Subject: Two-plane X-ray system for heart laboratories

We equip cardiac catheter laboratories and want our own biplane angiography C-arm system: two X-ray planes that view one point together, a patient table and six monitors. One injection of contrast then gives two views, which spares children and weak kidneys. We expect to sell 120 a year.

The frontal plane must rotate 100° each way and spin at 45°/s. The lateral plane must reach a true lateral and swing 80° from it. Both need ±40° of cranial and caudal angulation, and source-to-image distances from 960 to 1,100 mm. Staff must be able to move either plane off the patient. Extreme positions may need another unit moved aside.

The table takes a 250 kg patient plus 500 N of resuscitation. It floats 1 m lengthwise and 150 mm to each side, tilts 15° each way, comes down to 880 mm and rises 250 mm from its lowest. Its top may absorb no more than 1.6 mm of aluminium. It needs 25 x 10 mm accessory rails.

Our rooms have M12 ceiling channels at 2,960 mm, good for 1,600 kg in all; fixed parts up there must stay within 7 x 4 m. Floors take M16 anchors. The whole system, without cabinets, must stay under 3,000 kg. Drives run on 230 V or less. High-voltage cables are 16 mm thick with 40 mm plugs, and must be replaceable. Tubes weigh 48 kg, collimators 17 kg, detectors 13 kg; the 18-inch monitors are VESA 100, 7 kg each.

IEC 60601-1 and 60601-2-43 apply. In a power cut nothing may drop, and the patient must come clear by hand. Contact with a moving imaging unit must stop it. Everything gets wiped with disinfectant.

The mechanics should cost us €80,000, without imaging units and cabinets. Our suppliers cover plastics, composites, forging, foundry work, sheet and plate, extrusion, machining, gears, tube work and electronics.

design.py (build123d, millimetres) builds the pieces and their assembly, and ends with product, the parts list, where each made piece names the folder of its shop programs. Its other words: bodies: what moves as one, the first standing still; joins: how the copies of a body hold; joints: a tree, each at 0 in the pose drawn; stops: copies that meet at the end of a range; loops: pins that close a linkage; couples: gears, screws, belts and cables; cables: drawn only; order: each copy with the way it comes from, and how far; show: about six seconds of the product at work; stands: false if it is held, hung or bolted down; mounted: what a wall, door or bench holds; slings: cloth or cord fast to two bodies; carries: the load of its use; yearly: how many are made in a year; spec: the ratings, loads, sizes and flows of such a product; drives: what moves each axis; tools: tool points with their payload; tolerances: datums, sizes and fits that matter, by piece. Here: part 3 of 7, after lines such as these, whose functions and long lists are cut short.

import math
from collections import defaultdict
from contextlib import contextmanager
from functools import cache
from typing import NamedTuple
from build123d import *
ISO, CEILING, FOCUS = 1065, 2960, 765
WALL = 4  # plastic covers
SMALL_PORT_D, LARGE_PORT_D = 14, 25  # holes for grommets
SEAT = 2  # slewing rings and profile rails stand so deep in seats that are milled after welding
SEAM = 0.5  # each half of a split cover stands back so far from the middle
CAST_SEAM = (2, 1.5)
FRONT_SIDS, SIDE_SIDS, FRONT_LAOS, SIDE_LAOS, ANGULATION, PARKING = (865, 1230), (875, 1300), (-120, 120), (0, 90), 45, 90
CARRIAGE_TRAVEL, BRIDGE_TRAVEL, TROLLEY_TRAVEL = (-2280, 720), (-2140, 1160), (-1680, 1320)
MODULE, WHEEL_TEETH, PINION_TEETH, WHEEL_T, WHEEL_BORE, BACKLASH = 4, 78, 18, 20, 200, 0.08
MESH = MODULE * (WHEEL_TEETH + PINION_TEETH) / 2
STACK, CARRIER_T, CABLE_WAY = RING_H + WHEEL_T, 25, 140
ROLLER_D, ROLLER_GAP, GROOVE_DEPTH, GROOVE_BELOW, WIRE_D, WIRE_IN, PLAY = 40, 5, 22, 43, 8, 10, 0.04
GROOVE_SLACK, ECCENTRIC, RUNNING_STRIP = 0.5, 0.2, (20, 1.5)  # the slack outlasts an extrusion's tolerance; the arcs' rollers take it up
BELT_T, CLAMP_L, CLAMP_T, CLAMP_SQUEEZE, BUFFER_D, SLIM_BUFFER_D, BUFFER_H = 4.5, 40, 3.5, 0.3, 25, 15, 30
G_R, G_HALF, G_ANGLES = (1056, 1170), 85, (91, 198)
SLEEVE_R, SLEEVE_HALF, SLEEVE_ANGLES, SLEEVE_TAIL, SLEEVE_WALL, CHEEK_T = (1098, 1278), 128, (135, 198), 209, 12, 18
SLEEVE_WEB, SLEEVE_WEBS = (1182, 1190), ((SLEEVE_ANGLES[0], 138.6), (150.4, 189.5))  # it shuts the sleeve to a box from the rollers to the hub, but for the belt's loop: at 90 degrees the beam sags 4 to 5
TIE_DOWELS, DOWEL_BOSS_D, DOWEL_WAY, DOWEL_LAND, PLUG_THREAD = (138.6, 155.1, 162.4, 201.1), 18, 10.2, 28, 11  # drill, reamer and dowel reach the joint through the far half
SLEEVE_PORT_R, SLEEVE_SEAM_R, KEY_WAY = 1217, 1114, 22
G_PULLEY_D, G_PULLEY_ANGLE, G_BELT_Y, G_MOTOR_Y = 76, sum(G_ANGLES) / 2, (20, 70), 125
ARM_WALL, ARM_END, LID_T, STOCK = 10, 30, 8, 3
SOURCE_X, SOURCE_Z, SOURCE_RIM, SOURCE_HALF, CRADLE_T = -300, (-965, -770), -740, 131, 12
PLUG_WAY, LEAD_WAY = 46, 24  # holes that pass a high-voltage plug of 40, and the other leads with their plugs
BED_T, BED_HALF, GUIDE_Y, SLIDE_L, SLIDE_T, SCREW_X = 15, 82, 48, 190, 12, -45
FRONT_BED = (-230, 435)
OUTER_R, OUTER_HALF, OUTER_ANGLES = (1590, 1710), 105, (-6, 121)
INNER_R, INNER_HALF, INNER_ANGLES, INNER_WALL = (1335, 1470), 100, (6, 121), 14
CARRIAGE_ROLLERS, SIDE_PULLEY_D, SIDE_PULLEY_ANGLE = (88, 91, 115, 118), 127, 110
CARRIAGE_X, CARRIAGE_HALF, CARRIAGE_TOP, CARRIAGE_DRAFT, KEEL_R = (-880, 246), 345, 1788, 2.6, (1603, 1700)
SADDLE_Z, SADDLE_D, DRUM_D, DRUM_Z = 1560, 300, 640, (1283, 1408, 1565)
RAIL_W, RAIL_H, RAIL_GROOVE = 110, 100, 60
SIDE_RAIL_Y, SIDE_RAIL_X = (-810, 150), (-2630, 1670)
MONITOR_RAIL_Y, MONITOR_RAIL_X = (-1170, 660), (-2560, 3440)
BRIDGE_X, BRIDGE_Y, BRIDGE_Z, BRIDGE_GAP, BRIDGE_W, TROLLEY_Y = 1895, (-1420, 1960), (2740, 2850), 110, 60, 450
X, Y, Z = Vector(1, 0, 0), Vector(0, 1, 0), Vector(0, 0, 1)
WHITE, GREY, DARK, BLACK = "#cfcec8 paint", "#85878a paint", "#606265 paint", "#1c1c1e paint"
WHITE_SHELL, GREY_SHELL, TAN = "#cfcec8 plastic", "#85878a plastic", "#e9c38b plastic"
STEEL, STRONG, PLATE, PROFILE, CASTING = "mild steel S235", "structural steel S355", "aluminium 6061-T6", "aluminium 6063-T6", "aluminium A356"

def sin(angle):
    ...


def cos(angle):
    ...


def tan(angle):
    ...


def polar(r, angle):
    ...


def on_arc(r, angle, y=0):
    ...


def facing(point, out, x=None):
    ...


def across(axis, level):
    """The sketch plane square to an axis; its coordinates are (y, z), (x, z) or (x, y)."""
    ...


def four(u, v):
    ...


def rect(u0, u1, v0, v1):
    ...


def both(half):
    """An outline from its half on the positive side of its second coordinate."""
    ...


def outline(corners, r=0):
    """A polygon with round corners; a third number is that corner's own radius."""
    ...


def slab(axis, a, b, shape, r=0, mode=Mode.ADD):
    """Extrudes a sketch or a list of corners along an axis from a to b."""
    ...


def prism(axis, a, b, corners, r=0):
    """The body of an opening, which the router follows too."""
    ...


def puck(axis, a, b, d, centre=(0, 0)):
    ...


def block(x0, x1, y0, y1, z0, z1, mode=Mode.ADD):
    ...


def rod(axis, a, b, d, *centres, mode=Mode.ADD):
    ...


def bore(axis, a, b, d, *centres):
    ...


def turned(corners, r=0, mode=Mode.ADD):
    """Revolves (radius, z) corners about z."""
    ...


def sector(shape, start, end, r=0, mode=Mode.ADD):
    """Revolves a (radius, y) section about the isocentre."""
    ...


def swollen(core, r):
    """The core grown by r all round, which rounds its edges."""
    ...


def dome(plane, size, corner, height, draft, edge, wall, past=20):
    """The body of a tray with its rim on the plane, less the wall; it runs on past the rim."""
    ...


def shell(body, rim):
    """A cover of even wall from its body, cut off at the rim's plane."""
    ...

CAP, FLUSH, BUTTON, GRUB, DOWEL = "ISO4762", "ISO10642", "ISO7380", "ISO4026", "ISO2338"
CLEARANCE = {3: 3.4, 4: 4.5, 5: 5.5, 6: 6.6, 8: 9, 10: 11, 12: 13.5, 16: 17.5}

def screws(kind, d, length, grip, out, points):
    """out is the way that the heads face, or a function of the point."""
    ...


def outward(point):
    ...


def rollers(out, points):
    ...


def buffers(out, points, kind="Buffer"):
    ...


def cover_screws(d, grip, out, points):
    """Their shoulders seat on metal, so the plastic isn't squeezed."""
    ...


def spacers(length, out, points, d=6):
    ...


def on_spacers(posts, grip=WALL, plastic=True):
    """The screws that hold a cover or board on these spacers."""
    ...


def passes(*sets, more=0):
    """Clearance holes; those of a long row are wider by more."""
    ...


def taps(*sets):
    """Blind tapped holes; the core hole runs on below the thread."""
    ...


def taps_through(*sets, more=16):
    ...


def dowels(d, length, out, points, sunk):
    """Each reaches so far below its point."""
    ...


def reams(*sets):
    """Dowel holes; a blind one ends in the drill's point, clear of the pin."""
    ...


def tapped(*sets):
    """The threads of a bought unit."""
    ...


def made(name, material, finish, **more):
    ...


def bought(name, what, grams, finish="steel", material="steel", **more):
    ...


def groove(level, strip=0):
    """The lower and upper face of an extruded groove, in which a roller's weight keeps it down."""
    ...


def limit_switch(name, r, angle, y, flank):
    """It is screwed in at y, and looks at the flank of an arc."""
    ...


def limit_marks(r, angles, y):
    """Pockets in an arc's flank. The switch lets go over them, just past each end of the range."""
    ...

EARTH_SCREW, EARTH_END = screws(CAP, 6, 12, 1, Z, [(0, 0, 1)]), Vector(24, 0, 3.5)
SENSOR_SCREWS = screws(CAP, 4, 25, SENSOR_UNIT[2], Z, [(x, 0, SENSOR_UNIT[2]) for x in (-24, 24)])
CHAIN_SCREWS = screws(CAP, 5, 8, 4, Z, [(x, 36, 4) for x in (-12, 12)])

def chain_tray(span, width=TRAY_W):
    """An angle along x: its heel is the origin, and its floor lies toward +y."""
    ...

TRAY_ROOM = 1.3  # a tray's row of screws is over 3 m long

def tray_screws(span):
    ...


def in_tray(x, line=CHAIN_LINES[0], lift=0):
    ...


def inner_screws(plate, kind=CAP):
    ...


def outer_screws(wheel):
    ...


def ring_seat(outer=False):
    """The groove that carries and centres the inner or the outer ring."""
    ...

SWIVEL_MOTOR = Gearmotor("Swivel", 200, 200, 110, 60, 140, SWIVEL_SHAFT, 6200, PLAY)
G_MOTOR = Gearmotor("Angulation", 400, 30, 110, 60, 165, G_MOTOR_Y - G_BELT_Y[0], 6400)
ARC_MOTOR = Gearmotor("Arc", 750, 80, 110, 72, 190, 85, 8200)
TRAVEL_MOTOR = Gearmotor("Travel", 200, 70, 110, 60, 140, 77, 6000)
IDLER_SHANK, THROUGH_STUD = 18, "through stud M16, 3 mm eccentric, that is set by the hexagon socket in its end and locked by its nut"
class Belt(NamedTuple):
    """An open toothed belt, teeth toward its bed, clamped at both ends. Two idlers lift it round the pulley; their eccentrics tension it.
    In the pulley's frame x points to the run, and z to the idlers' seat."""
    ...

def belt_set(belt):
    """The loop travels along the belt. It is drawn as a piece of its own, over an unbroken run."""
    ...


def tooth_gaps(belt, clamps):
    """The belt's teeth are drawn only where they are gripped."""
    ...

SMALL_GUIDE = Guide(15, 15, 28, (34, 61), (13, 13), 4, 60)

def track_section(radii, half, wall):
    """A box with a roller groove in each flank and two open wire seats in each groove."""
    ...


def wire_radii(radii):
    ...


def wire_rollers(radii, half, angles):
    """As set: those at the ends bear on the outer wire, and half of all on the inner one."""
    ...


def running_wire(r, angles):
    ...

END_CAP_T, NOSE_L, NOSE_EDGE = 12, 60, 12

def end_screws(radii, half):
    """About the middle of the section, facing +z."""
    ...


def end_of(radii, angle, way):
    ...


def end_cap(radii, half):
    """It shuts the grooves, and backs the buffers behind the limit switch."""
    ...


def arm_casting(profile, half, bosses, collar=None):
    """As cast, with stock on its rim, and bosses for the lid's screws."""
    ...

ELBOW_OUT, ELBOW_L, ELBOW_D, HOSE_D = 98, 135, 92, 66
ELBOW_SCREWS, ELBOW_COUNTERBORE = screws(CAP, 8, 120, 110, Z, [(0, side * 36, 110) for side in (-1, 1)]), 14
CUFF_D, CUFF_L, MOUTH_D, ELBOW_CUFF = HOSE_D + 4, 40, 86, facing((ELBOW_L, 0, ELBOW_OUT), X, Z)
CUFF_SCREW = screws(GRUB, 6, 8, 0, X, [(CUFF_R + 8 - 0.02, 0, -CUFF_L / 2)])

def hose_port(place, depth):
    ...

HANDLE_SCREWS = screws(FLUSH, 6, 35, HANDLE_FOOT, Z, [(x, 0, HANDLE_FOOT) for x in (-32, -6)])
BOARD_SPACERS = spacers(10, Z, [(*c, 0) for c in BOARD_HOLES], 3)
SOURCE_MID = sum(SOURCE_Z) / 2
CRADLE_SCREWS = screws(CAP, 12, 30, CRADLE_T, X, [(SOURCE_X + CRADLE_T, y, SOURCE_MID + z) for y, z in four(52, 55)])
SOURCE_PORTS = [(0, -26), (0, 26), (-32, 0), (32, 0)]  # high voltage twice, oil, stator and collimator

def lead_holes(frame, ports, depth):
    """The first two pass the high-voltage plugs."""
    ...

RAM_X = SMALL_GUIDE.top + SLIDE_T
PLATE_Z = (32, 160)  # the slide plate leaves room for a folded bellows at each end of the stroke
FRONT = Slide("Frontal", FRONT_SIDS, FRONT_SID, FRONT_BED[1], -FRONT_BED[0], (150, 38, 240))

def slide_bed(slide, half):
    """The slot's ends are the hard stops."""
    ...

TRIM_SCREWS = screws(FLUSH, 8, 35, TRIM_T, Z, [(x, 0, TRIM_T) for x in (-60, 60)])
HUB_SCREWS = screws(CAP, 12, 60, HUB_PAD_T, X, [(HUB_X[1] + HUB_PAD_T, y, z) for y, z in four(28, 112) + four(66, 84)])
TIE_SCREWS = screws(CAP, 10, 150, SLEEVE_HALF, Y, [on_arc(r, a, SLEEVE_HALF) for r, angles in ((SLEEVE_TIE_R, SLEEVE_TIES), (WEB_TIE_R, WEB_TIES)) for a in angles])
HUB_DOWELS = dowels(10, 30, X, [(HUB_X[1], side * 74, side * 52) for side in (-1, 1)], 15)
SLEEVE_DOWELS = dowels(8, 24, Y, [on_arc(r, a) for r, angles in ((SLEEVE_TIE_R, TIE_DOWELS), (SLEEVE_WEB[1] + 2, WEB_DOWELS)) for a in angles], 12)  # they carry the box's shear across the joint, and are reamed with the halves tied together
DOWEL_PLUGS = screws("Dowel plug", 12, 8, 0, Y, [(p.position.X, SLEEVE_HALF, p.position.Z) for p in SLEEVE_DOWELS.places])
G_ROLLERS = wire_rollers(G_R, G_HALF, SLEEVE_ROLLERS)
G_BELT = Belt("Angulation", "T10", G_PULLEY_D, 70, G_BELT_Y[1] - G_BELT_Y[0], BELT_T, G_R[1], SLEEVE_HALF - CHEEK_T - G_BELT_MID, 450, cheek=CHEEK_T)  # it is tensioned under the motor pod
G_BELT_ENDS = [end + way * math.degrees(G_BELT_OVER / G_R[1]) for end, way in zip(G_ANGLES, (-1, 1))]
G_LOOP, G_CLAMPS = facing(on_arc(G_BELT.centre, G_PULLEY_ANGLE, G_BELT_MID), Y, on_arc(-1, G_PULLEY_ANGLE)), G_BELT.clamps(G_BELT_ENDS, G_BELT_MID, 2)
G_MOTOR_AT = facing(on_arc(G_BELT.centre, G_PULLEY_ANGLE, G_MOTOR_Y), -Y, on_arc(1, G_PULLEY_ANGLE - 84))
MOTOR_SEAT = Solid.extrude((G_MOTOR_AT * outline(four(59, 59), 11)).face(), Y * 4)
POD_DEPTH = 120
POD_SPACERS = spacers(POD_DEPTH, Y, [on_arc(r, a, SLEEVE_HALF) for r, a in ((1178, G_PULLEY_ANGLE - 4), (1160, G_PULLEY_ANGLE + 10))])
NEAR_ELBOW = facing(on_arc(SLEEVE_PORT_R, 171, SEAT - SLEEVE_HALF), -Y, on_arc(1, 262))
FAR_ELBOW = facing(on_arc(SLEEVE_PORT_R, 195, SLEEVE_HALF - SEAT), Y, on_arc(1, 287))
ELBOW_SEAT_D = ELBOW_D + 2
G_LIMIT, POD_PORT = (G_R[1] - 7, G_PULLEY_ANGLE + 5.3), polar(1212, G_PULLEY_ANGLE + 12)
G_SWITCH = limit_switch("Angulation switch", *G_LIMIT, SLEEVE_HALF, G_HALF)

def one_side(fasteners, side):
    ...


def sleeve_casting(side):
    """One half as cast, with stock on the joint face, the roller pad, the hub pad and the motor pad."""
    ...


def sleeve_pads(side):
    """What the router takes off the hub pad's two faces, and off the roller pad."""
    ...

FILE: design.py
def dowel_ways():
    """From the far cheek down to each dowel's seat; a plug shuts the mouth."""
    mouth, thread, r, depth = DOWEL_PLUGS.d / 2, PLUG_THREAD, DOWEL_WAY / 2, SLEEVE_HALF - DOWEL_LAND
    with BuildPart(mode=Mode.PRIVATE) as way:
        turned([(0, 1), (mouth, 1), (mouth, -thread), (r, -thread), (r, -depth), (0, -depth - r / tan(59))])
        rod("z", -SLEEVE_HALF, 0, SLEEVE_DOWELS.d)
    with Locations(*DOWEL_PLUGS.places):
        add(way.part, mode=Mode.SUBTRACT)


def sleeve_half(side):
    faces, pad = sleeve_pads(side)
    with BuildPart() as p:
        add(sleeve_casting(side))
        split(bisect_by=Plane((0, 0, 0), z_dir=side * Y))
        add([*faces, pad], mode=Mode.SUBTRACT)
        elbow = FAR_ELBOW if side > 0 else NEAR_ELBOW
        add([elbow * Solid.make_cylinder(ELBOW_SEAT_D / 2, SEAT + 1), hose_port(elbow, CHEEK_T + 10)], mode=Mode.SUBTRACT)
        passes(one_side(HUB_SCREWS, side))
        bore("x", -SLEEVE_WEB[1] - 8, 20 - SLEEVE_WEB[0], KEY_WAY, *[(at.position.Y, at.position.Z) for at in one_side(HUB_SCREWS, side).places])  # for the hub's screws and their key
        reams(one_side(HUB_DOWELS, side), SLEEVE_DOWELS)
        taps_through(one_side(G_ROLLERS, side), more=20)
        taps(ELBOW_SCREWS.on(elbow))
        if side > 0:
            add(MOTOR_SEAT, mode=Mode.SUBTRACT)
            G_MOTOR.seat(G_MOTOR_AT, G_MOTOR_Y - G_BELT_Y[1])
            bore("y", G_BELT_Y[1], SLEEVE_HALF, LEAD_WAY, POD_PORT)
            passes(TIE_SCREWS)
            dowel_ways()
            taps_through(POD_SPACERS, more=12)
            bore("y", SLEEVE_HALF - CHEEK_T - 1, SLEEVE_HALF, IDLER_SHANK, *[(at.position.X, at.position.Z) for at in G_BELT.idlers.on(G_LOOP).places])
            taps_through(G_SWITCH, more=0)
        else:
            taps(TIE_SCREWS)
    return p.part


@made("Sleeve near half", CASTING, GREY)
def make_sleeve_near_half():
    return sleeve_half(-1)


@made("Sleeve far half", CASTING, GREY)
def make_sleeve_far_half():
    return sleeve_half(1)


POD_RIM = Plane(on_arc(1205, G_PULLEY_ANGLE + 4, SLEEVE_HALF + 1), on_arc(1, G_PULLEY_ANGLE + 95), Y)


@cache
def pod_body(wall):
    return dome(POD_RIM, (410, 175), 40, POD_DEPTH + WALL - 1, 3, 18, wall)


@made("Motor pod", "ABS V0", GREY_SHELL)
def make_motor_pod():
    with BuildPart() as p:
        shell(pod_body, POD_RIM)
        passes(on_spacers(POD_SPACERS))
    return p.part


# ---------------------------------------------------------------- G-arm

G_END = end_of(G_R, G_ANGLES[1], -1)
G_TOP = end_of(G_R, G_ANGLES[0], -1)
SPLICE_L, G_SPLICE = 110, (36, G_HALF - 32 - 0.1)
SPLICE_DOWELS, SPLICE_ROWS = (13, SPLICE_L - 13), (34, 55, 76)
SHOE_R, SHOE_ANGLES = (G_R[0] - 12, G_R[0]), (103, 112.5)
SHOE_SCREWS = screws(CAP, 10, 25, 14, lambda p: Vector(p.X, 0, p.Z), [on_arc(G_R[0] + 14, a, y) for a in (105, 110.5) for y in (-24, 6)])
MAT_T, STRIP_T, STRIP_HALF, STRIP_ANGLES = 6, 3, 50, (116, G_ANGLES[1])
FRONT_SLIDE = Pos(FRONT_BED[0], 0, FRONT_BED[1])
GUSSET_Y, GUSSET_T = 66, 12
SLIDE_COVER_LIMIT = puck("y", -100, 100, 2 * (G_R[0] - MAT_T - STRIP_T - 1))
FRONT_TRIMS = [facing((-345, side * (GUSSET_Y - GUSSET_T / 2), 850), -side * Y, Z) for side in (-1, 1)]
STRIP_SENSOR = facing((-286, GUSSET_Y - GUSSET_T / 2, 945), -Y, Z)
FRONT_BED_SCREWS = screws(FLUSH, 6, 30, BED_T, X, [(0, side * GUSSET_Y, z) for z in (200, 350, 500) for side in (-1, 1)])
SLIDE_COVER_SCREWS = cover_screws(5, WALL, outward, [(-BED_T / 2, side * (BED_HALF + WALL), z) for z in (60, 275, 450) for side in (-1, 1)])


def splice_screws(size):
    """Along the block into the casting."""
    return screws(CAP, 10, SPLICE_L + 20, SPLICE_L, Z, [(*c, SPLICE_L) for c in four(size[0] - 12, size[1] - 24)])


G_CROSS_SCREWS = screws(FLUSH, 8, 25, 10, outward, [(6, side * (G_HALF - GROOVE_DEPTH), z) for z in SPLICE_ROWS for side in (-1, 1)])
G_DOWELS = dowels(12, 30, outward, [(6, side * (G_HALF - GROOVE_DEPTH), z) for z in SPLICE_DOWELS for side in (-1, 1)], 30.5)


def splice_block(size, cross, pins):
    """Its width is milled to suit the measured hollow of its arc. The dowels carry the tube's moment, and are reamed through arc and block together once the beam is aligned."""
    slab("z", 0, SPLICE_L, four(*size), 6)
    passes(splice_screws(size))
    taps(cross)
    reams(pins)


@made("Frontal splice", PLATE, "aluminium")
def make_frontal_splice():
    with BuildPart() as p:
        splice_block(G_SPLICE, G_CROSS_SCREWS, G_DOWELS)
        bore("z", 0, SPLICE_L, LEAD_WAY)
    return p.part


def g_section():
    return track_section(G_R, G_HALF, 14)


@made("G arc", PROFILE, WHITE)
def make_g_arc():
    with BuildPart() as p:
        sector(g_section(), *G_ANGLES)
        passes(G_CROSS_SCREWS.on(G_END))
        reams(G_DOWELS.on(G_END))
        taps(end_screws(G_R, G_HALF).on(G_TOP), G_BELT.clamp_screws.on(*G_CLAMPS))
        limit_marks(G_LIMIT[0] - 1, (G_LIMIT[1] - ANGULATION, G_LIMIT[1] + ANGULATION), G_HALF)
        passes(SHOE_SCREWS)
        with Locations(*SHOE_SCREWS.places):
            Cylinder(9, G_R[1] - G_R[0], align=(Align.CENTER, Align.CENTER, Align.MIN), mode=Mode.SUBTRACT)
        with Locations(facing(on_arc(G_R[0], 114.2), on_arc(1, 114.2))):
            Hole(12, 18)
    return p.part


@made("G inner wire", "bearing steel 100Cr6", "steel")
def make_g_inner_wire():
    return running_wire(wire_radii(G_R)[0], G_ANGLES)


@made("G outer wire", "bearing steel 100Cr6", "steel")
def make_g_outer_wire():
    return running_wire(wire_radii(G_R)[1], G_ANGLES)


@made("G end cap", PLATE, WHITE)
def make_g_end_cap():
    return end_cap(G_R, G_HALF)


@belt_set(G_BELT)
def make_angulation_belt():
    with BuildPart() as p:
        sector(rect(G_R[1], G_R[1] + BELT_T, *G_BELT_Y), *G_BELT_ENDS)
        tooth_gaps(G_BELT, G_CLAMPS)
    return p.part


# The mat keeps the strips' electrode off the earthed arm. Its guard foil lies between two layers of foam and is driven with the electrode's voltage,
# so the electrode sees only what is in front of it; a push on the strip closes the mat's contact foils.
SENSOR_MAT = f"self-adhesive contact mat {2 * STRIP_HALF} x {MAT_T}, cut to length: foam, insulated guard foil, foam, two contact foils, 24 V, closes at 20 N"


@bought("Sensor mat", SENSOR_MAT, 270, TAN, "foam")
def make_sensor_mat():
    with BuildPart() as p:
        sector(rect(G_R[0] - MAT_T, G_R[0], -STRIP_HALF, STRIP_HALF), *STRIP_ANGLES)
    return p.part


@made("Sensor strip", "ABS V0", TAN)  # conductive paint on its back is the collision electrode
def make_sensor_strip():
    with BuildPart() as p:
        sector(rect(G_R[0] - MAT_T - STRIP_T, G_R[0] - MAT_T, -STRIP_HALF, STRIP_HALF), *STRIP_ANGLES)
    return p.part


ARM_BEND, ARM_BEND_R, ARM_NECK, ARM_COLLAR = (-690, -605), 1300, (-395, -752), rect(SOURCE_X - 62, SOURCE_X - 2, SOURCE_Z[1] - 12, SOURCE_RIM)


def arm_start(r, end=-5):
    return tuple(Vector(polar(r, G_ANGLES[1])) + Vector(polar(end, G_ANGLES[1] + 90)))[:2]

def arm_profile(inset):
    """The tube arm seen from the side; its ends carry stock outside and thick walls inside. Its back lies level, just off the floor, at full angulation."""
    end, r = (ARM_END, 8) if inset else (-5, 0)
    x = SOURCE_X - end
    with BuildSketch() as s:
        add(outline([(*arm_start(G_R[0] - 0.9 * inset, end), r), (*arm_start(G_R[1] - 2 - 3 * inset, end), r), (-720 + inset / 2, -730 + 0.9 * inset, 1500),
                     (-400, -890 + 1.1 * inset, 80), (x, SOURCE_Z[0] + (32 if inset else 0), r), (x, SOURCE_Z[1] - inset, r),
                     (ARM_NECK[0], ARM_NECK[1] - 1.1 * inset, 120), (ARM_BEND[0] - inset / 2, ARM_BEND[1] - 0.9 * inset, ARM_BEND_R)]))
    return s.sketch


ARM_BOSSES = [(-1001, -443), (-839, -489), (-731, -684), (-558, -686), (-480, -835), (-346, -774)]
ARM_LID_SCREWS = screws(FLUSH, 6, 20, LID_T, Y, [(x, G_HALF, z) for x, z in ARM_BOSSES])
ARM_ELBOW = facing((-925, G_HALF, -465), Y, on_arc(1, 317))
ARM_LEGS = [Vector(ARM_BEND) - Vector(arm_start(G_R[0])), Vector(ARM_NECK) - Vector(ARM_BEND)]
ARM_KINK, ARM_STRIP_LEGS = ARM_LEGS[0].get_angle(ARM_LEGS[1]), (410, 305)
ARM_STRIP_AT = Pos(ARM_BEND[0], G_HALF - LID_T + STOCK, ARM_BEND[1]) * Rot(0, ARM_LEGS[1].get_angle(X) + ARM_KINK / 2, 0) * Rot(1, 0, 0) * Pos(0, LID_T - STOCK - G_HALF, 0)


def arm_layer(low, high):
    a, (before, after) = ARM_KINK / 2, ARM_STRIP_LEGS
    face = lambda t: [(-before * cos(a) + t * sin(a), before * sin(a) + t * cos(a)), (0, t / cos(a), ARM_BEND_R - t), (after * cos(a) - t * sin(a), after * sin(a) + t * cos(a))]
    with BuildPart() as p:
        slab("y", -STRIP_HALF, STRIP_HALF, face(low) + face(high)[::-1])
    return p.part


@bought("Arm mat", SENSOR_MAT, 130, TAN, "foam")
def make_arm_mat():
    return arm_layer(0, MAT_T)


@made("Arm strip", "ABS V0", TAN)  # the sensor strip goes on along the tube arm, and lies in its draft
def make_arm_strip():
    return arm_layer(MAT_T, MAT_T + STRIP_T)


def arm_faces(half, end, foot):
    """The rim and the two ends are machined."""
    split(bisect_by=Plane((0, half - LID_T, 0), z_dir=-Y))
    for place in (end, foot):
        with Locations(place * Pos(0, 0, 15)):
            Box(260, 260, 30, mode=Mode.SUBTRACT)


def arm_lid(profile, half, end, foot):
    slab("y", half - LID_T, half, profile(0))
    for place in (end, foot):
        with Locations(place * Pos(0, 0, 15)):
            Box(260, 260, 30, mode=Mode.SUBTRACT)


SOURCE_FOOT = facing((SOURCE_X, 0, SOURCE_MID), X, Z)


@cache
def tube_arm_casting():
    return arm_casting(arm_profile, G_HALF, ARM_BOSSES, outline(ARM_COLLAR, 9))


@made("Tube arm", CASTING, WHITE)
def make_tube_arm():
    with BuildPart() as p:
        add(tube_arm_casting())
        arm_faces(G_HALF, G_END, SOURCE_FOOT)
        taps(splice_screws(G_SPLICE).on(G_END), CRADLE_SCREWS, ARM_LID_SCREWS)
        with Locations(G_END):
            Hole(LEAD_WAY / 2, ARM_END + 6)
        lead_holes(SOURCE_FOOT, SOURCE_PORTS, ARM_END + 6)
    return p.part


@made("Tube arm lid", PLATE, WHITE)
def make_tube_arm_lid():
    with BuildPart() as p:
        arm_lid(arm_profile, G_HALF, G_END, SOURCE_FOOT)
        passes(ARM_LID_SCREWS)
        add(hose_port(ARM_ELBOW, LID_T), mode=Mode.SUBTRACT)
        taps_through(ELBOW_SCREWS.on(ARM_ELBOW))
    return p.part


@made("Slide shoe", PROFILE, GREY)
def make_slide_shoe():
    with BuildPart() as p:
        sector(rect(*SHOE_R, -80, 80), *SHOE_ANGLES)
        taps_through(SHOE_SCREWS)
    return p.part


@made("Slide gusset", PLATE, GREY)
def make_slide_gusset():
    x = FRONT_BED[0] - BED_T
    with BuildPart() as p:
        slab("y", -GUSSET_T / 2, GUSSET_T / 2, [(x, 600), (x, 1100), (-392, 1100), (-392, 900), (x - 40, 600)])
        rod("y", -GUSSET_T, GUSSET_T, 2 * SHOE_R[0], mode=Mode.INTERSECT)
        taps_through(*[s.on(Pos(0, -GUSSET_Y, 0)) for s in (TRIM_SCREWS.on(FRONT_TRIMS[1]), SENSOR_SCREWS.on(STRIP_SENSOR))])
        taps(one_side(FRONT_BED_SCREWS, 1).on(Pos(0, -GUSSET_Y, 0) * FRONT_SLIDE))
    return p.part


@made("Frontal bed", PLATE, "aluminium")
def make_frontal_bed():
    with BuildPart() as p:
        slide_bed(FRONT, BED_HALF)
        chamfer(p.edges().filter_by(Axis.X).group_by(Axis.Z)[0], 10)
        passes(FRONT_BED_SCREWS)
        taps(SLIDE_COVER_SCREWS, WAY_END_SCREWS.on(*WAY_ENDS))
    return p.part


WAY_X, WAY_HALF, WAY_FOLDS, WAY_T, WAY_END_T = (SMALL_GUIDE.height + 1.5, RAM_X - 2.5), BED_HALF - 2, 11, 0.6, 3
WAY_ENDS = [Rot(180, 0, 0), Pos(0, 0, FRONT.length)]
WAY_END_SCREWS = screws(CAP, 5, 12, WAY_END_T, Z, [(-BED_T / 2, y, WAY_END_T) for y in (-20, 20)])
WAY_COVERS = {"Lower way cover": (0, FRONT.place + PLATE_Z[0]), "Upper way cover": (FRONT.place + PLATE_Z[1], FRONT.length)}
for name in WAY_COVERS:
    bought(name, f"pleated way cover of PU-coated fabric, {2 * WAY_HALF} wide, {WAY_FOLDS} folds, 30 to 430 long, wipeable", 90, "#85878a fabric", "fabric")


@cache
def make_way_cover(name):
    """The two shut the housing's front, from the slide plate to each end of the bed."""
    (low, high), count = WAY_COVERS[name], 2 * WAY_FOLDS
    rise = (high - low - 2 * WAY_T) / count
    wall = min(WAY_T * math.hypot(WAY_X[1] - WAY_X[0], rise) / rise, 5)  # measured across the bed
    pleats = [(WAY_X[1] - wall if k % 2 else WAY_X[0], low + WAY_T + rise * k) for k in range(count + 1)]
    with BuildPart() as p:
        slab("y", -WAY_HALF, WAY_HALF, pleats + [(x + wall, z) for x, z in pleats[::-1]])
        for z in (low, high - WAY_T):
            block(*WAY_X, -WAY_HALF, WAY_HALF, z, z + WAY_T)
    return p.part


@made("Way end plate", PLATE, GREY)
def make_way_end_plate():
    with BuildPart() as p:
        slab("z", 0, WAY_END_T, rect(1 - BED_T, RAM_X - 2, 10 - BED_HALF, BED_HALF - 10), 3)
        passes(WAY_END_SCREWS)
    return p.part


@made("Way end angle", PROFILE, GREY)
def make_way_end_angle():
    """Its leg shuts the housing up to the arc."""
    x, t = RAM_X - 2, WAY_END_T
    with BuildPart() as p:
        slab("y", -WAY_HALF, WAY_HALF, [(1 - BED_T, 0), (x, 0), (x, 35), (x - t, 35), (x - t, t), (1 - BED_T, t)])
        passes(WAY_END_SCREWS)
    return p.part


@cache
def slide_cover_body(side, wall):
    r, half = 16, BED_HALF + WALL
    with BuildPart() as core:
        extrude(across("y", -20 * side) * outline([(-150, 425), (-300, 440), (-405, 560), (-440, 760), (-440, 1100), (-150, 1100)]), half - r + 20, dir=side * Y, taper=2)
    return swollen(core.part, r - wall)


def slide_cover(side):
    with BuildPart() as p:
        shell(lambda wall: slide_cover_body(side, wall), Plane((0, 0.3 * side, 0), z_dir=side * Y))
        split(bisect_by=across("x", FRONT_BED[0] + RAM_X - 4), keep=Keep.BOTTOM)
        add(SLIDE_COVER_LIMIT, mode=Mode.INTERSECT)
        passes(one_side(SLIDE_COVER_SCREWS, side).on(FRONT_SLIDE))
    return p.part


@made("Slide near cover", "ABS V0", GREY_SHELL)
def make_slide_near_cover():
    return slide_cover(-1)


@made("Slide far cover", "ABS V0", GREY_SHELL)
def make_slide_far_cover():
    return slide_cover(1)


# ---------------------------------------------------------------- ceiling rails: z = 0 is the underside, y = 0 the grooved face, x runs along

def rail_section(strip):
    with BuildSketch() as s:
        add(outline(rect(-RAIL_W, 0, 0, RAIL_H), 3))
        add(outline(rect(14 - RAIL_W, -GROOVE_DEPTH - 14, 14, RAIL_H - 14), 4), mode=Mode.SUBTRACT)
        add(outline(rect(-GROOVE_DEPTH, 1, *groove(RAIL_GROOVE, strip))), mode=Mode.SUBTRACT)
        with Locations((-RAIL_W, 0.3 * RAIL_H), (-RAIL_W, 0.72 * RAIL_H)):
            Rectangle(8, 10, mode=Mode.SUBTRACT)
        with Locations((-80, 0)):
            Rectangle(12, 8, mode=Mode.SUBTRACT)
    return s.sketch


def rail_stop(x, way):
    """A stop block on the grooved face, with its buffer toward way."""
    return facing((x, 0, RAIL_GROOVE / 3), Y, way * X)


RAIL_STOP_SCREWS = screws(CAP, 8, 45, 35, Z, [(x, 0, 35) for x in (-30, -6)])


def ceiling_rail(length, stops, strip=0):
    """The two rails of a pair are alike, so the stops' threads stand at both ends."""
    slab("x", -length / 2, length / 2, rail_section(strip))
    count = round(length / 650)
    holes = [((k - count / 2) * (length - 200) / count, -62) for k in range(count + 1)]
    bore("z", RAIL_H - 15, RAIL_H, CLEARANCE[12], *holes)  # M12 into 41 mm ceiling channel
    bore("z", 0, 15, 20, *holes)  # for the screw's head and its key
    taps(RAIL_STOP_SCREWS.on(*[rail_stop(side * x, side * way) for x, way in stops for side in (-1, 1)]))


@made("Rail stop", PLATE, "aluminium")
def make_rail_stop():
    with BuildPart() as p:
        block(-42, 20, -15, 15, 0, RAIL_STOP_SCREWS.grip)
        passes(RAIL_STOP_SCREWS)
        taps(RAIL_BUFFER)
    return p.part


RAIL_BUFFER = buffers(X, [(20, 0, 17)])
WHEEL_BAR_T, WHEEL_BAR_HALF, HANGER_HALF = 20, 255, 290
SIDE_RAIL_MID, MONITOR_RAIL_MID = sum(SIDE_RAIL_X) / 2, sum(MONITOR_RAIL_X) / 2
SIDE_STOPS = [(travel - way * (WHEEL_BAR_HALF + BUFFER_H + 20) - SIDE_RAIL_MID, way) for travel, way in zip(CARRIAGE_TRAVEL, (1, -1))]
MONITOR_STOPS = [(BRIDGE_X + travel - way * (HANGER_HALF + BUFFER_H + 20) - MONITOR_RAIL_MID, way) for travel, way in zip(BRIDGE_TRAVEL, (1, -1))]


@made("Carriage rail", PROFILE, "#a9abad paint")
def make_carriage_rail():
    with BuildPart() as p:
        ceiling_rail(SIDE_RAIL_X[1] - SIDE_RAIL_X[0], SIDE_STOPS, RUNNING_STRIP[1])
        taps(TRAVEL_BELT.clamp_screws.on(*TRAVEL_CLAMPS))
    return p.part


@made("Running strip", "spring steel", "steel")
def make_running_strip():
    (width, thick), half = RUNNING_STRIP, (SIDE_RAIL_X[1] - SIDE_RAIL_X[0]) / 2
    floor, _ = groove(RAIL_GROOVE, thick)
    with BuildPart() as p:
        block(-half, half, -1 - width, -1, floor, floor + thick)
    return p.part


@made("Monitor rail", PROFILE, "#c2c4c5 paint")
def make_monitor_rail():
    with BuildPart() as p:
        ceiling_rail(MONITOR_RAIL_X[1] - MONITOR_RAIL_X[0], MONITOR_STOPS)
        taps(tray_screws(RAIL_TRAY_X).on(RAIL_TRAY))
    return p.part


RAIL_TRAY, DRIVER_X = Pos(0, -RAIL_W, 0) * Rot(0, 0, 180), BRIDGE_GAP + BRIDGE_W / 2  # behind the far rail, where x runs toward the head end
RAIL_TRAY_X = [MONITOR_RAIL_MID - BRIDGE_X - DRIVER_X - travel + more for travel, more in zip(BRIDGE_TRAVEL[::-1], (-110, 40))]
RAIL_CHAIN = in_tray(MONITOR_RAIL_MID - BRIDGE_X - DRIVER_X - sum(BRIDGE_TRAVEL) / 2)


@made("Rail tray", PROFILE, "#c2c4c5 paint")
def make_rail_tray():
    with BuildPart() as p:
        chain_tray(RAIL_TRAY_X)
        passes(tray_screws(RAIL_TRAY_X), more=TRAY_ROOM)
        taps_through(CHAIN_SCREWS.on(RAIL_CHAIN))
    return p.part


# ---------------------------------------------------------------- ceiling carriage

RAIL_Z = CEILING - RAIL_H - ISO
NEAR_BAR, FAR_BAR = SIDE_RAIL_Y[0] + ROLLER_GAP, SIDE_RAIL_Y[1] - ROLLER_GAP
DECK_TOP, DECK_T, CHEEK_Y = RAIL_Z + 40, 25, OUTER_HALF + ROLLER_GAP
BAR_END = CARRIAGE_HALF - WALL
NEAR_WHEELS = rollers(-X, [(NEAR_BAR, y, RAIL_Z + RAIL_GROOVE) for y in (-230, -170, 170, 230)])
FAR_WHEELS = rollers(X, [(FAR_BAR, y, RAIL_Z + RAIL_GROOVE) for y in (-230, -170, 170, 230)])
SIDE_ROLLERS = wire_rollers(OUTER_R, OUTER_HALF, CARRIAGE_ROLLERS)
ARC_BELT, ARC_PLATE_T = Belt("Arc", "T10", SIDE_PULLEY_D, 60, 60, BELT_T, OUTER_R[1], 50, 1150, 38), 15
ARC_MOTOR_Y = ARC_BELT.stand + ARC_PLATE_T
ARC_MOTOR_AT = facing(on_arc(ARC_BELT.centre, SIDE_PULLEY_ANGLE, ARC_MOTOR_Y), -Y, on_arc(1, SIDE_PULLEY_ANGLE + 90))
ARC_LOOP, ARC_CLAMPS = facing(on_arc(ARC_BELT.centre, SIDE_PULLEY_ANGLE), Y, on_arc(-1, SIDE_PULLEY_ANGLE)), ARC_BELT.clamps(OUTER_ANGLES, 0, 3)
TRAVEL_BELT = Belt("Travel", "T5", 96, 40, 32, 2.5, math.inf, 41, 260)
TRAVEL_MOTOR_AT = facing((NEAR_BAR + WHEEL_BAR_T, -190, RAIL_Z - TRAVEL_BELT.thick - TRAVEL_BELT.pulley / 2), -X, Z)
TRAVEL_LOOP = facing(TRAVEL_MOTOR_AT.position - X * (WHEEL_BAR_T + TRAVEL_BELT.stand), X, Z)
TRAVEL_BELT_X = [travel - TRAVEL_LOOP.position.Y + way * 220 - SIDE_RAIL_MID for travel, way in zip(CARRIAGE_TRAVEL, (-1, 1))]  # on the near rail
TRAVEL_BELT_Y = ROLLER_GAP - TRAVEL_BELT.stand
TRAVEL_CLAMPS = [facing((x + way * CLAMP_L * (k + 0.5), TRAVEL_BELT_Y, 0), -Z, X) for x, way in zip(TRAVEL_BELT_X, (1, -1)) for k in range(2)]
PANEL, PANEL_PORT = (-315, 315, 1562, 1780), (215, 1705)
PANEL_SPACERS = spacers(NEAR_BAR - CARRIAGE_X[0] - WALL, -X, [(NEAR_BAR, y, z) for y in (-285, 285) for z in (1645, 1765)])
PANEL_SCREWS = one_side(on_spacers(PANEL_SPACERS, WALL + 3), -1)
CLAMP_SCREWS = one_side(on_spacers(PANEL_SPACERS, WALL + 9), 1)
CARRIAGE_COVER_SCREWS = cover_screws(6, WALL, outward, [(x, side * CARRIAGE_HALF, z) for x, z in ((NEAR_BAR + 10, 1620), (NEAR_BAR + 10, 1735), (FAR_BAR - 10, 1750)) for side in (-1, 1)])
ARC_CHANNEL = puck("y", -CHEEK_Y - 2, CHEEK_Y + 2, 2 * (OUTER_R[1] + BELT_T + CLAMP_T + 3))
FESTOON_Y, FESTOON_D, FESTOON_X = 720, 20, (-740, 80)
FESTOON_SCREWS = screws(CAP, 6, 35, FESTOON_D, Z, [(x, y, DECK_TOP + FESTOON_D) for x in FESTOON_X for y in (170, 230)])
HANGER_SCREW = screws(CAP, 6, 35, FESTOON_D, Z, [(-480, FESTOON_Y, DECK_TOP + FESTOON_D)])
CARRIAGE_BOARD, CARRIAGE_EARTH = facing((-300, -CHEEK_Y - 20, 1735), -Y, X), facing((-580, -CHEEK_Y - 20, 1740), -Y, X)
SIDE_LIMIT = (OUTER_R[1] - 7, 96)
SIDE_SWITCH = limit_switch("Arc switch", *SIDE_LIMIT, -CHEEK_Y - 20, OUTER_HALF)
CATCH_ANGLE, CATCH_D, CATCH_H, CATCH_GAP = 106, 34, 55, 1.1  # held off, each wedge stands clear by more than the arc and the welded cheeks scatter
CATCHES = [facing(on_arc(OUTER_R[1] - GROOVE_BELOW, CATCH_ANGLE, side * (CHEEK_Y + 20)), side * Y, on_arc(1, CATCH_ANGLE + 90)) for side in (-1, 1)]
CATCH_SCREWS = screws(CAP, 8, 25, 10, Z, [(*c, 10) for c in four(39, 19)])


@bought("Arc catch", "wedge safety catch for a guide, 3 kN, set by its spring, held off by 24 V 12 W, tripped by its own overspeed wheel", 1600, BLACK)
def make_arc_catch():
    """The two grip the floors of the outer arc's grooves between them, and hold it without belt, key or gearbox."""
    with BuildPart() as p:
        slab("z", 0, CATCH_SCREWS.grip, four(50, 28), 6)
        slab("z", 0, CATCH_H, four(28, 28), 8)
        rod("z", CATCH_GAP - GROOVE_DEPTH - ROLLER_GAP - 20, 0, CATCH_D)
        passes(CATCH_SCREWS)
    return p.part


def wheel_bar(x, wheels, lower):
    slab("x", x, x + WHEEL_BAR_T, [(-WHEEL_BAR_HALF, RAIL_Z + 88), (WHEEL_BAR_HALF, RAIL_Z + 88), (WHEEL_BAR_HALF, 1798), (WHEEL_BAR_HALF + 20, 1780), (BAR_END, 1780),
                                   *lower, (-BAR_END, 1780), (-WHEEL_BAR_HALF - 20, 1780), (-WHEEL_BAR_HALF, 1798)], 5)
    taps_through(wheels)
    taps(CARRIAGE_COVER_SCREWS)


@made("Near wheel bar", STEEL, DARK)
def make_near_wheel_bar():
    with BuildPart() as p:
        wheel_bar(NEAR_BAR, NEAR_WHEELS, [(BAR_END, 1590), (140, 1530), (-140, 1530), (-BAR_END, 1590)])
        TRAVEL_MOTOR.seat(TRAVEL_MOTOR_AT)
        taps_through(PANEL_SPACERS, TRAVEL_BELT.idlers.on(TRAVEL_LOOP))
        bore("x", NEAR_BAR, NEAR_BAR + WHEEL_BAR_T, 50, PANEL_PORT)
    return p.part


@made("Far wheel bar", STEEL, DARK)
def make_far_wheel_bar():
    with BuildPart() as p:
        wheel_bar(FAR_BAR - WHEEL_BAR_T, FAR_WHEELS, [(BAR_END, 1725), (-BAR_END, 1725)])
    return p.part


@made("Carriage deck", STEEL, DARK)
def make_carriage_deck():
    with BuildPart() as p:
        block(NEAR_BAR + WHEEL_BAR_T, FAR_BAR - WHEEL_BAR_T, -WHEEL_BAR_HALF, WHEEL_BAR_HALF, DECK_TOP - DECK_T, DECK_TOP)
        slab("z", DECK_TOP - DECK_T, DECK_TOP, rect(-440, -20, -80, 80), 30, Mode.SUBTRACT)
        taps_through(FESTOON_SCREWS)
    return p.part


def carriage_cheek(side):
    x0, x1, y = NEAR_BAR + WHEEL_BAR_T, FAR_BAR - WHEEL_BAR_T, side * CHEEK_Y
    with BuildPart() as p:
        slab("y", y, y + side * 20, [(x0, DECK_TOP - DECK_T), (x1, DECK_TOP - DECK_T), (x1, 1400), (x0 - 40, 1400), (x0 - 40, 1515, 10), (x0, 1530)])
        bore("y", -200, 200, 2 * (OUTER_R[1] - GROOVE_BELOW - 34))
        taps_through(one_side(SIDE_ROLLERS, side), CATCH_SCREWS.on(CATCHES[side > 0]))
        bore("y", y, y + side * 20, CATCH_D + 1, polar(OUTER_R[1] - GROOVE_BELOW, CATCH_ANGLE))
        if side > 0:
            extrude(Plane(ARC_MOTOR_AT) * outline(both([(60, 60), (-60, 60), (-60, 40), (-280, 40)]), 8), -100, mode=Mode.SUBTRACT)
            bore("y", y, y + 20, 44, (-660, 1762))
        else:
            taps_through(SIDE_SWITCH)
            taps(BOARD_SPACERS.on(CARRIAGE_BOARD), EARTH_SCREW.on(CARRIAGE_EARTH))
            bore("y", y, y - 20, 44, (-450, 1740))
    return p.part


@made("Motor-side cheek", STEEL, DARK)
def make_motor_side_cheek():
    return carriage_cheek(1)


@made("Board-side cheek", STEEL, DARK)
def make_board_side_cheek():
    return carriage_cheek(-1)


@made("Arc motor plate", STEEL, DARK)
def make_arc_motor_plate():
    x, y, z = ARC_MOTOR_AT.position
    with BuildPart() as p:
        slab("y", ARC_BELT.stand, y, [(x - 75, DECK_TOP - DECK_T), (x - 75, z + 10), (x - 105, z - 30), (x - 105, z - 120), (x + 130, z - 120), (x + 130, DECK_TOP - DECK_T)])
        bore("y", -200, 200, 2 * (OUTER_R[1] + BELT_T + CLAMP_T + 2))
        ARC_MOTOR.seat(ARC_MOTOR_AT, ARC_PLATE_T)
        taps_through(ARC_BELT.idlers.on(ARC_LOOP))
    return p.part


@belt_set(TRAVEL_BELT)
def make_travel_belt():
    """It lies under the near rail, in whose frame it is drawn."""
    with BuildPart() as p:
        block(*TRAVEL_BELT_X, TRAVEL_BELT_Y - TRAVEL_BELT.width / 2, TRAVEL_BELT_Y + TRAVEL_BELT.width / 2, -TRAVEL_BELT.thick, 0)
        tooth_gaps(TRAVEL_BELT, TRAVEL_CLAMPS)
    return p.part


@cache
def carriage_body(side, wall):
    """A box whose keel follows the outer arc, with a round bulge on its side."""
    r, (x0, x1), half = 24, CARRIAGE_X, CARRIAGE_HALF
    with BuildPart() as core:
        for y in (-50, half - r):
            lean = y * tan(CARRIAGE_DRAFT)
            top, far = CARRIAGE_TOP + 30 - lean / 2, x1 - r - lean
            add(across("y", side * y) * outline([(x0 + r, top), (x0 + r, 1470 + lean / 2), (x0 + 140, 1330 + lean / 2), (far, 1330 + lean / 2), (far, top)]))
        loft(ruled=True)
        keel = [(0, -60), (KEEL_R[0] + r - 7, -60), (KEEL_R[0] + r, CHEEK_Y + 40), (KEEL_R[1] + r, half), (0, half)]
        sector([(u, side * v) for u, v in keel], 60, 150, mode=Mode.SUBTRACT)
    with BuildPart() as bulge:
        centre = Pos(-330, side * (half + 18 - r - 700), 1735)
        revolve(centre * Plane.XZ.location * outline(both([(0, 24), (678, 24), (700, 4)])), Axis(centre.position, Z))
        split(bisect_by=Plane((0, side * (half - r - 3), 0), z_dir=side * Y))
    with BuildPart() as p:
        add([swollen(core.part, r - wall), swollen(bulge.part, r - wall)])
    return p.part


def carriage_cover(side):
    with BuildPart() as p:
        shell(lambda wall: carriage_body(side, wall), Plane((0, 0.5 * side, 0), z_dir=side * Y))
        split(bisect_by=across("z", CARRIAGE_TOP), keep=Keep.BOTTOM)
        add(ARC_CHANNEL, mode=Mode.SUBTRACT)
        passes(one_side(CARRIAGE_COVER_SCREWS, side), CLAMP_SCREWS if side > 0 else PANEL_SCREWS)
        if side > 0:
            bore("x", CARRIAGE_X[0], CARRIAGE_X[0] + WALL, LARGE_PORT_D, PANEL_PORT)
    return p.part


@made("Carriage head cover", "ABS V0", GREY_SHELL)
def make_carriage_head_cover():
    return carriage_cover(1)


@made("Carriage foot cover", "ABS V0", GREY_SHELL)
def make_carriage_foot_cover():
    return carriage_cover(-1)


@made("Carriage panel", PLATE, GREY)
def make_carriage_panel():
    with BuildPart() as p:
        slab("x", CARRIAGE_X[0] - 3, CARRIAGE_X[0], rect(*PANEL), 6)
        passes(PANEL_SCREWS, CLAMP_SCREWS)
        bore("x", CARRIAGE_X[0] - 3, CARRIAGE_X[0], LARGE_PORT_D, PANEL_PORT)
    return p.part


CLAMP_AT, CLAMP_Y, CLAMP_BRIDGE = (CARRIAGE_X[0] - 3 - 62, 1705), (255, 520), (262, 312)
CLAMP_CUFF = facing((CLAMP_AT[0], CLAMP_Y[1], CLAMP_AT[1]), Y, X)


@cache
def clamp_body():
    x, z = CLAMP_AT
    with BuildPart() as p:
        rod("y", *CLAMP_Y, MOUTH_D, CLAMP_AT)
        fillet(p.edges().filter_by(GeomType.CIRCLE), 4)
        block(x, CARRIAGE_X[0] - 3, *CLAMP_BRIDGE, z - 11, z + 11)
        slab("x", x - 5, x + 5, [(CLAMP_Y[0] + 10, z + 38), (325, CARRIAGE_TOP - 2), (425, CARRIAGE_TOP - 2), (425, z + 38)], 2)
        slab("x", CARRIAGE_X[0] - 9, CARRIAGE_X[0] - 3, rect(CLAMP_Y[0], 315, 1632, 1778), 5)
    return p.part


@made("Hose clamp", CASTING, GREY)
def make_hose_clamp():
    with BuildPart() as p:
        add(clamp_body())
        bore("y", *CLAMP_Y, CUFF_D, CLAMP_AT)
        taps_through(CUFF_SCREW.on(CLAMP_CUFF), more=3)
        passes(CLAMP_SCREWS)
    return p.part


FESTOON_PATH = [(FESTOON_X[0], 140), (FESTOON_X[0], FESTOON_Y), (FESTOON_X[1], FESTOON_Y), (FESTOON_X[1], 140)]
FESTOON_BEND = 50


def bent_rod(plane, corners, radius, d):
    with BuildLine(plane) as path:
        FilletPolyline(*corners, radius=radius)
    with BuildSketch(Plane(path.line @ 0, z_dir=path.line % 0)) as s:
        Circle(d / 2)
    sweep(s.sketch, path.line)


@made("Festoon rod", "stainless steel 304", "stainless steel")
def make_festoon_rod():
    with BuildPart() as p:
        bent_rod(Plane.XY.offset(DECK_TOP + FESTOON_D / 2), FESTOON_PATH, FESTOON_BEND, FESTOON_D)
        passes(FESTOON_SCREWS, HANGER_SCREW)
    return p.part


HANGER_EYE = (HANGER_SCREW.places[0].position.X, FESTOON_Y, DECK_TOP - 210)
BALANCER_H, HANGER_LUG, HANGER_DROP = 110, 70, 1300
HANGER_CUFF = facing(Vector(HANGER_EYE) + X * CUFF_L / 2, X, -Z)


@bought("Hose balancer", "spring balancer 3 to 5 kg, 2 m steel cord, with swivelling cord guide and fall arrest", 900, DARK, "aluminium", threads=HANGER_SCREW.threads())
def make_hose_balancer():
    """It holds the hose up in two loops, and lets it follow the drum down to LAO 0."""
    x, y, _ = HANGER_EYE
    with BuildPart() as p:
        rod("y", y - 20, y + 20, BALANCER_H - 20, (x, DECK_TOP - BALANCER_H / 2))
        fillet(p.edges().filter_by(GeomType.CIRCLE), 8)
        rod("z", DECK_TOP - BALANCER_H, DECK_TOP, 18, (x, y))
        tapped(HANGER_SCREW)
    return p.part


@made("Hose hanger", PLATE, DARK)
def make_hose_hanger():
    """Its cuff grips the hose, and it hangs on the balancer's cord."""
    (x, y, z), r = HANGER_EYE, MOUTH_D / 2
    with BuildPart() as p:
        slab("x", x - 10, x + 10, [(y - 14, z + HANGER_LUG, 8), (y + 14, z + HANGER_LUG, 8), (y + r, z + 25), (y + r, z - r), (y - r, z - r), (y - r, z + 25)], 30)
        bore("x", x - 10, x + 10, CUFF_D, (y, z))
        bore("x", x - 10, x + 10, 7, (y, z + HANGER_LUG - 10))
        taps_through(CUFF_SCREW.on(HANGER_CUFF), more=3)
    return p.part


# ---------------------------------------------------------------- outer arc

OUTER_ENDS = [end_of(OUTER_R, OUTER_ANGLES[0], -1), end_of(OUTER_R, OUTER_ANGLES[1], 1)]
NOSE_SCREWS = screws(FLUSH, 10, NOSE_L + 20, NOSE_L, Z, [(*c, NOSE_L) for c in four(36, 72.5)])  # on both sides of the rollers' line
SADDLE_SCREWS = screws(FLUSH, 12, 55, 30, -Z, [(*c, SADDLE_Z) for c in four(52, 88)])
DRUM_RING = facing((0, 0, SADDLE_Z - STACK), Z, -Y)


def outer_section():
    return track_section(OUTER_R, OUTER_HALF, 25)


@made("Outer arc", PROFILE, WHITE)
def make_outer_arc():
    with BuildPart() as p:
        sector(outer_section(), *OUTER_ANGLES)
        taps(NOSE_SCREWS.on(*OUTER_ENDS), SADDLE_SCREWS, ARC_BELT.clamp_screws.on(*ARC_CLAMPS))
        limit_marks(SIDE_LIMIT[0] - 1, [SIDE_LIMIT[1] - 90 + lao for lao in SIDE_LAOS], -OUTER_HALF)
    return p.part


@made("Outer arc inner wire", "bearing steel 100Cr6", "steel")
def make_outer_arc_inner_wire():
    return running_wire(wire_radii(OUTER_R)[0], OUTER_ANGLES)


@made("Outer arc outer wire", "bearing steel 100Cr6", "steel")
def make_outer_arc_outer_wire():
    return running_wire(wire_radii(OUTER_R)[1], OUTER_ANGLES)


@made("Outer end cap", PLATE, WHITE)
def make_outer_end_cap():
    with BuildPart() as p:
        slab("z", 0, NOSE_L, four((OUTER_R[1] - OUTER_R[0]) / 2, OUTER_HALF), 16)
        fillet(p.edges().group_by(Axis.Z)[-1], NOSE_EDGE)
        passes(NOSE_SCREWS)
    return p.part


@belt_set(ARC_BELT)
def make_arc_belt():
    with BuildPart() as p:
        sector(rect(OUTER_R[1], OUTER_R[1] + BELT_T, -ARC_BELT.width / 2, ARC_BELT.width / 2), *OUTER_ANGLES)
        tooth_gaps(ARC_BELT, ARC_CLAMPS)
    return p.part


@made("Saddle", PLATE, WHITE)
def make_saddle():
    with BuildPart() as p:
        rod("z", SADDLE_Z, OUTER_R[0] + 1, SADDLE_D)
        rod("y", -SADDLE_D, SADDLE_D, 2 * OUTER_R[0], mode=Mode.INTERSECT)
        passes(SADDLE_SCREWS)
        taps_through(outer_screws(WHEEL_T).on(DRUM_RING))
    return p.part


# ---------------------------------------------------------------- inner arc, with its yoke in the drum

YOKE_Z, YOKE_CHEEK_T = SADDLE_Z - STACK - CARRIER_T, 12
DRUM_MOTOR_AT = DRUM_RING * Pos(MESH, 0, -CARRIER_T) * Rot(0, 0, 90)
YOKE_SCREWS = screws(CAP, 10, 25, YOKE_CHEEK_T, outward, [on_arc(r, a, side * (INNER_HALF + YOKE_CHEEK_T)) for r in (1358, 1396) for a in (83.5, 86.5, 93.5, 96.5) for side in (-1, 1)])
DRUM_POSTS = four(92, 235)
COLLAR_SPACERS = spacers(DRUM_Z[2] - WALL - YOKE_Z - CARRIER_T, Z, [(*c, YOKE_Z + CARRIER_T) for c in DRUM_POSTS])
PAN_SPACERS = spacers(YOKE_Z - DRUM_Z[0] - WALL, -Z, [(*c, YOKE_Z) for c in DRUM_POSTS])
ARC_PORTS, ARC_PORT_D, SPLICE_PORTS = [(x, 1400) for x in (-27, 27)], PLUG_WAY + 2, [(0, -28), (0, 28), (28, 0), (-28, 0)]
DRUM_PORT, DRUM_BRACKET_Y, YOKE_EARTH = (0, 1368), (240, 260), facing((110, 170, YOKE_Z), -Z, -X)
DRUM_CUFF = facing((0, sum(DRUM_BRACKET_Y) / 2 + CUFF_L / 2, DRUM_PORT[1]), Y, -Z)
DRUM_BRACKET_SCREWS = screws(CAP, 8, 40, CARRIER_T, Z, [(x, sum(DRUM_BRACKET_Y) / 2, YOKE_Z + CARRIER_T) for x in (-25, 25)])
INNER_END = end_of(INNER_R, INNER_ANGLES[1], -1)
SIDE_SPLICE = ((INNER_R[1] - INNER_R[0]) / 2 - INNER_WALL - 5.5, INNER_HALF - INNER_WALL - 0.1)
SIDE_CROSS_SCREWS = screws(FLUSH, 8, 30, INNER_WALL, outward, [(x, side * INNER_HALF, z) for x in (-18, 18) for z in SPLICE_ROWS[::2] for side in (-1, 1)])
SIDE_DOWELS = dowels(12, 30, outward, [(0, side * INNER_HALF, z) for z in SPLICE_DOWELS for side in (-1, 1)], 30.5)
HANGER_PLATE_T = 10
HANGER_PLATE_SCREWS = screws(FLUSH, 8, 25, INNER_WALL, outward, [on_arc(r, a, side * INNER_HALF) for r in (1378, 1426) for a in (7.6, 9.6) for side in (-1, 1)])

FAR_HANDLE = facing(on_arc(1410, 14, -INNER_HALF), -Y, on_arc(1, -62))


@made("Yoke plate", STEEL, DARK)
def make_yoke_plate():
    with BuildPart() as p:
        slab("z", YOKE_Z, YOKE_Z + CARRIER_T, [(-185, -125), (-110, -268), (110, -268), (185, -125), (185, 125), (110, 268), (-110, 268), (-185, 125)], 15)
        bore("z", YOKE_Z, YOKE_Z + CARRIER_T, 120)
        add(DRUM_RING * ring_seat(), mode=Mode.SUBTRACT)
        passes(inner_screws(CARRIER_T, FLUSH).on(DRUM_RING), DRUM_BRACKET_SCREWS)
        taps(EARTH_SCREW.on(YOKE_EARTH))
        SWIVEL_MOTOR.seat(DRUM_MOTOR_AT, CARRIER_T)
        taps_through(PAN_SPACERS, more=20)
    return p.part


@made("Yoke cheek", STEEL, DARK)
def make_yoke_cheek():
    """The two are welded on with an offcut of the inner arc between them."""
    with BuildPart() as p:
        slab("y", INNER_HALF, INNER_HALF + YOKE_CHEEK_T, [(-183, YOKE_Z, 0), (183, YOKE_Z, 0), (183, 1335), (-183, 1335)], 15)
        slab("y", INNER_HALF, INNER_HALF + YOKE_CHEEK_T, rect(-52, 52, 1368, 1432), 15, Mode.SUBTRACT)
        passes(one_side(YOKE_SCREWS, 1))
    return p.part


@made("Hose bracket", PLATE, "aluminium")
def make_hose_bracket():
    r, z = MOUTH_D / 2, DRUM_PORT[1]
    with BuildPart() as p:
        slab("y", *DRUM_BRACKET_Y, [(-r, YOKE_Z, 2), (-r, z - r), (r, z - r), (r, YOKE_Z, 2)], 30)
        bore("y", *DRUM_BRACKET_Y, CUFF_D, DRUM_PORT)
        taps(DRUM_BRACKET_SCREWS)
        taps_through(CUFF_SCREW.on(DRUM_CUFF), more=3)
    return p.part


def inner_section():
    inner, outer = INNER_R
    with BuildSketch() as box:
        add(outline(both([(inner, INNER_HALF), (outer, INNER_HALF)]), 14))
        add(outline(both([(inner + INNER_WALL, INNER_HALF - INNER_WALL), (outer - INNER_WALL, INNER_HALF - INNER_WALL)]), 4), mode=Mode.SUBTRACT)
    return box.sketch


@made("Inner arc", PROFILE, WHITE)
def make_inner_arc():
    with BuildPart() as p:
        sector(inner_section(), *INNER_ANGLES)
        taps_through(YOKE_SCREWS, HANDLE_SCREWS.on(FAR_HANDLE), more=6)
        passes(SIDE_CROSS_SCREWS.on(INNER_END), HANGER_PLATE_SCREWS)
        reams(SIDE_DOWELS.on(INNER_END))
        bore("y", INNER_HALF - INNER_WALL - 1, INNER_HALF, ARC_PORT_D, *ARC_PORTS)
    return p.part


DRUM_UP, DRUM_DOWN = across("z", DRUM_Z[1] + 2), Plane((0, 0, DRUM_Z[1]), X, -Z)
DRUM_WINDOW = puck("z", DRUM_Z[2] - 6, DRUM_Z[2], SADDLE_D + 12)
COLLAR_NOTCHES, PAN_NOTCHES = ([prism("z", *levels, rect(side * 260, side * 360, -INNER_HALF - 3, INNER_HALF + 3)) for side in (-1, 1)] for levels in ((DRUM_Z[1], 1444), (1296, DRUM_Z[1])))
PAN_NOTCHES.append(prism("z", DRUM_PORT[1] - HOSE_D / 2 - 3, DRUM_Z[1], rect(-HOSE_D / 2 - 3, HOSE_D / 2 + 3, 280, 350)))


@cache
def drum_collar_body(wall):
    return dome(DRUM_UP, (DRUM_D, DRUM_D), None, DRUM_Z[2] - DRUM_Z[1] - 2, 4, 50, wall)


@cache
def drum_pan_body(wall):
    return dome(DRUM_DOWN, (DRUM_D, DRUM_D), None, DRUM_Z[1] - DRUM_Z[0], 4, 12, wall)


@made("Drum collar", "ABS V0", WHITE_SHELL)
def make_drum_collar():
    """One of two halves, which close round the saddle and shut the gears in."""
    with BuildPart() as p:
        shell(drum_collar_body, DRUM_UP)
        split(bisect_by=Plane((0, SEAM, 0), z_dir=Y))
        add([DRUM_WINDOW, *COLLAR_NOTCHES], mode=Mode.SUBTRACT)
        passes(on_spacers(COLLAR_SPACERS))
    return p.part


@made("Drum pan", "ABS V0", WHITE_SHELL)
def make_drum_pan():
    with BuildPart() as p:
        shell(drum_pan_body, DRUM_DOWN)
        add(PAN_NOTCHES, mode=Mode.SUBTRACT)
        passes(on_spacers(PAN_SPACERS))
    return p.part


@made("Lateral splice", PLATE, "aluminium")
def make_lateral_splice():
    with BuildPart() as p:
        splice_block(SIDE_SPLICE, SIDE_CROSS_SCREWS, SIDE_DOWELS)
        lead_holes(Pos(0, 0, SPLICE_L), SPLICE_PORTS, SPLICE_L)
    return p.part


SIDE_SOURCE = Rot(0, 90, 0)
LEG_FOOT = SIDE_SOURCE * SOURCE_FOOT
LEG_HALF = 104
LEG_SEAM = [(-822, 280), (-822, 1100), (-705, 1210)]
LEG_BOSSES = [(-872, 1163), (-782, 1030), (-782, 800), (-945, 620), (-783, 380)]
LEG_LID_SCREWS = screws(FLUSH, 6, 20, LID_T, Y, [(x, LEG_HALF, z) for x, z in LEG_BOSSES])
NEAR_HANDLE = facing((-850, LEG_HALF, 620), Y, -Z)


def leg_profile(inset):
    end = ARM_END if inset else -5
    start = lambda r: tuple(Vector(polar(r, INNER_ANGLES[1])) + Vector(polar(end, INNER_ANGLES[1] + 90)))[:2]
    z, r = -SOURCE_X + end, 8 * bool(inset)
    return outline([(*start(INNER_R[0] - 2 + inset), r), (*start(INNER_R[1] + 2 - inset), r), (-948 + inset, 1125 - inset / 2, 45 - inset), (SOURCE_Z[0] + inset, z, r),
                    (SOURCE_Z[1] - inset, z, r), (-768 - inset, 1085 + inset / 2, 30 + inset)])


@cache
def tube_leg_casting():
    half, depth = CAST_SEAM
    with BuildPart() as p:
        add(arm_casting(leg_profile, LEG_HALF, LEG_BOSSES))
        with BuildSketch(across("y", -LEG_HALF)):
            add(outline([(x - half, z) for x, z in LEG_SEAM] + [(x + half, z) for x, z in LEG_SEAM[::-1]]))
        extrude(amount=depth, dir=Y, taper=15, mode=Mode.SUBTRACT)
    return p.part
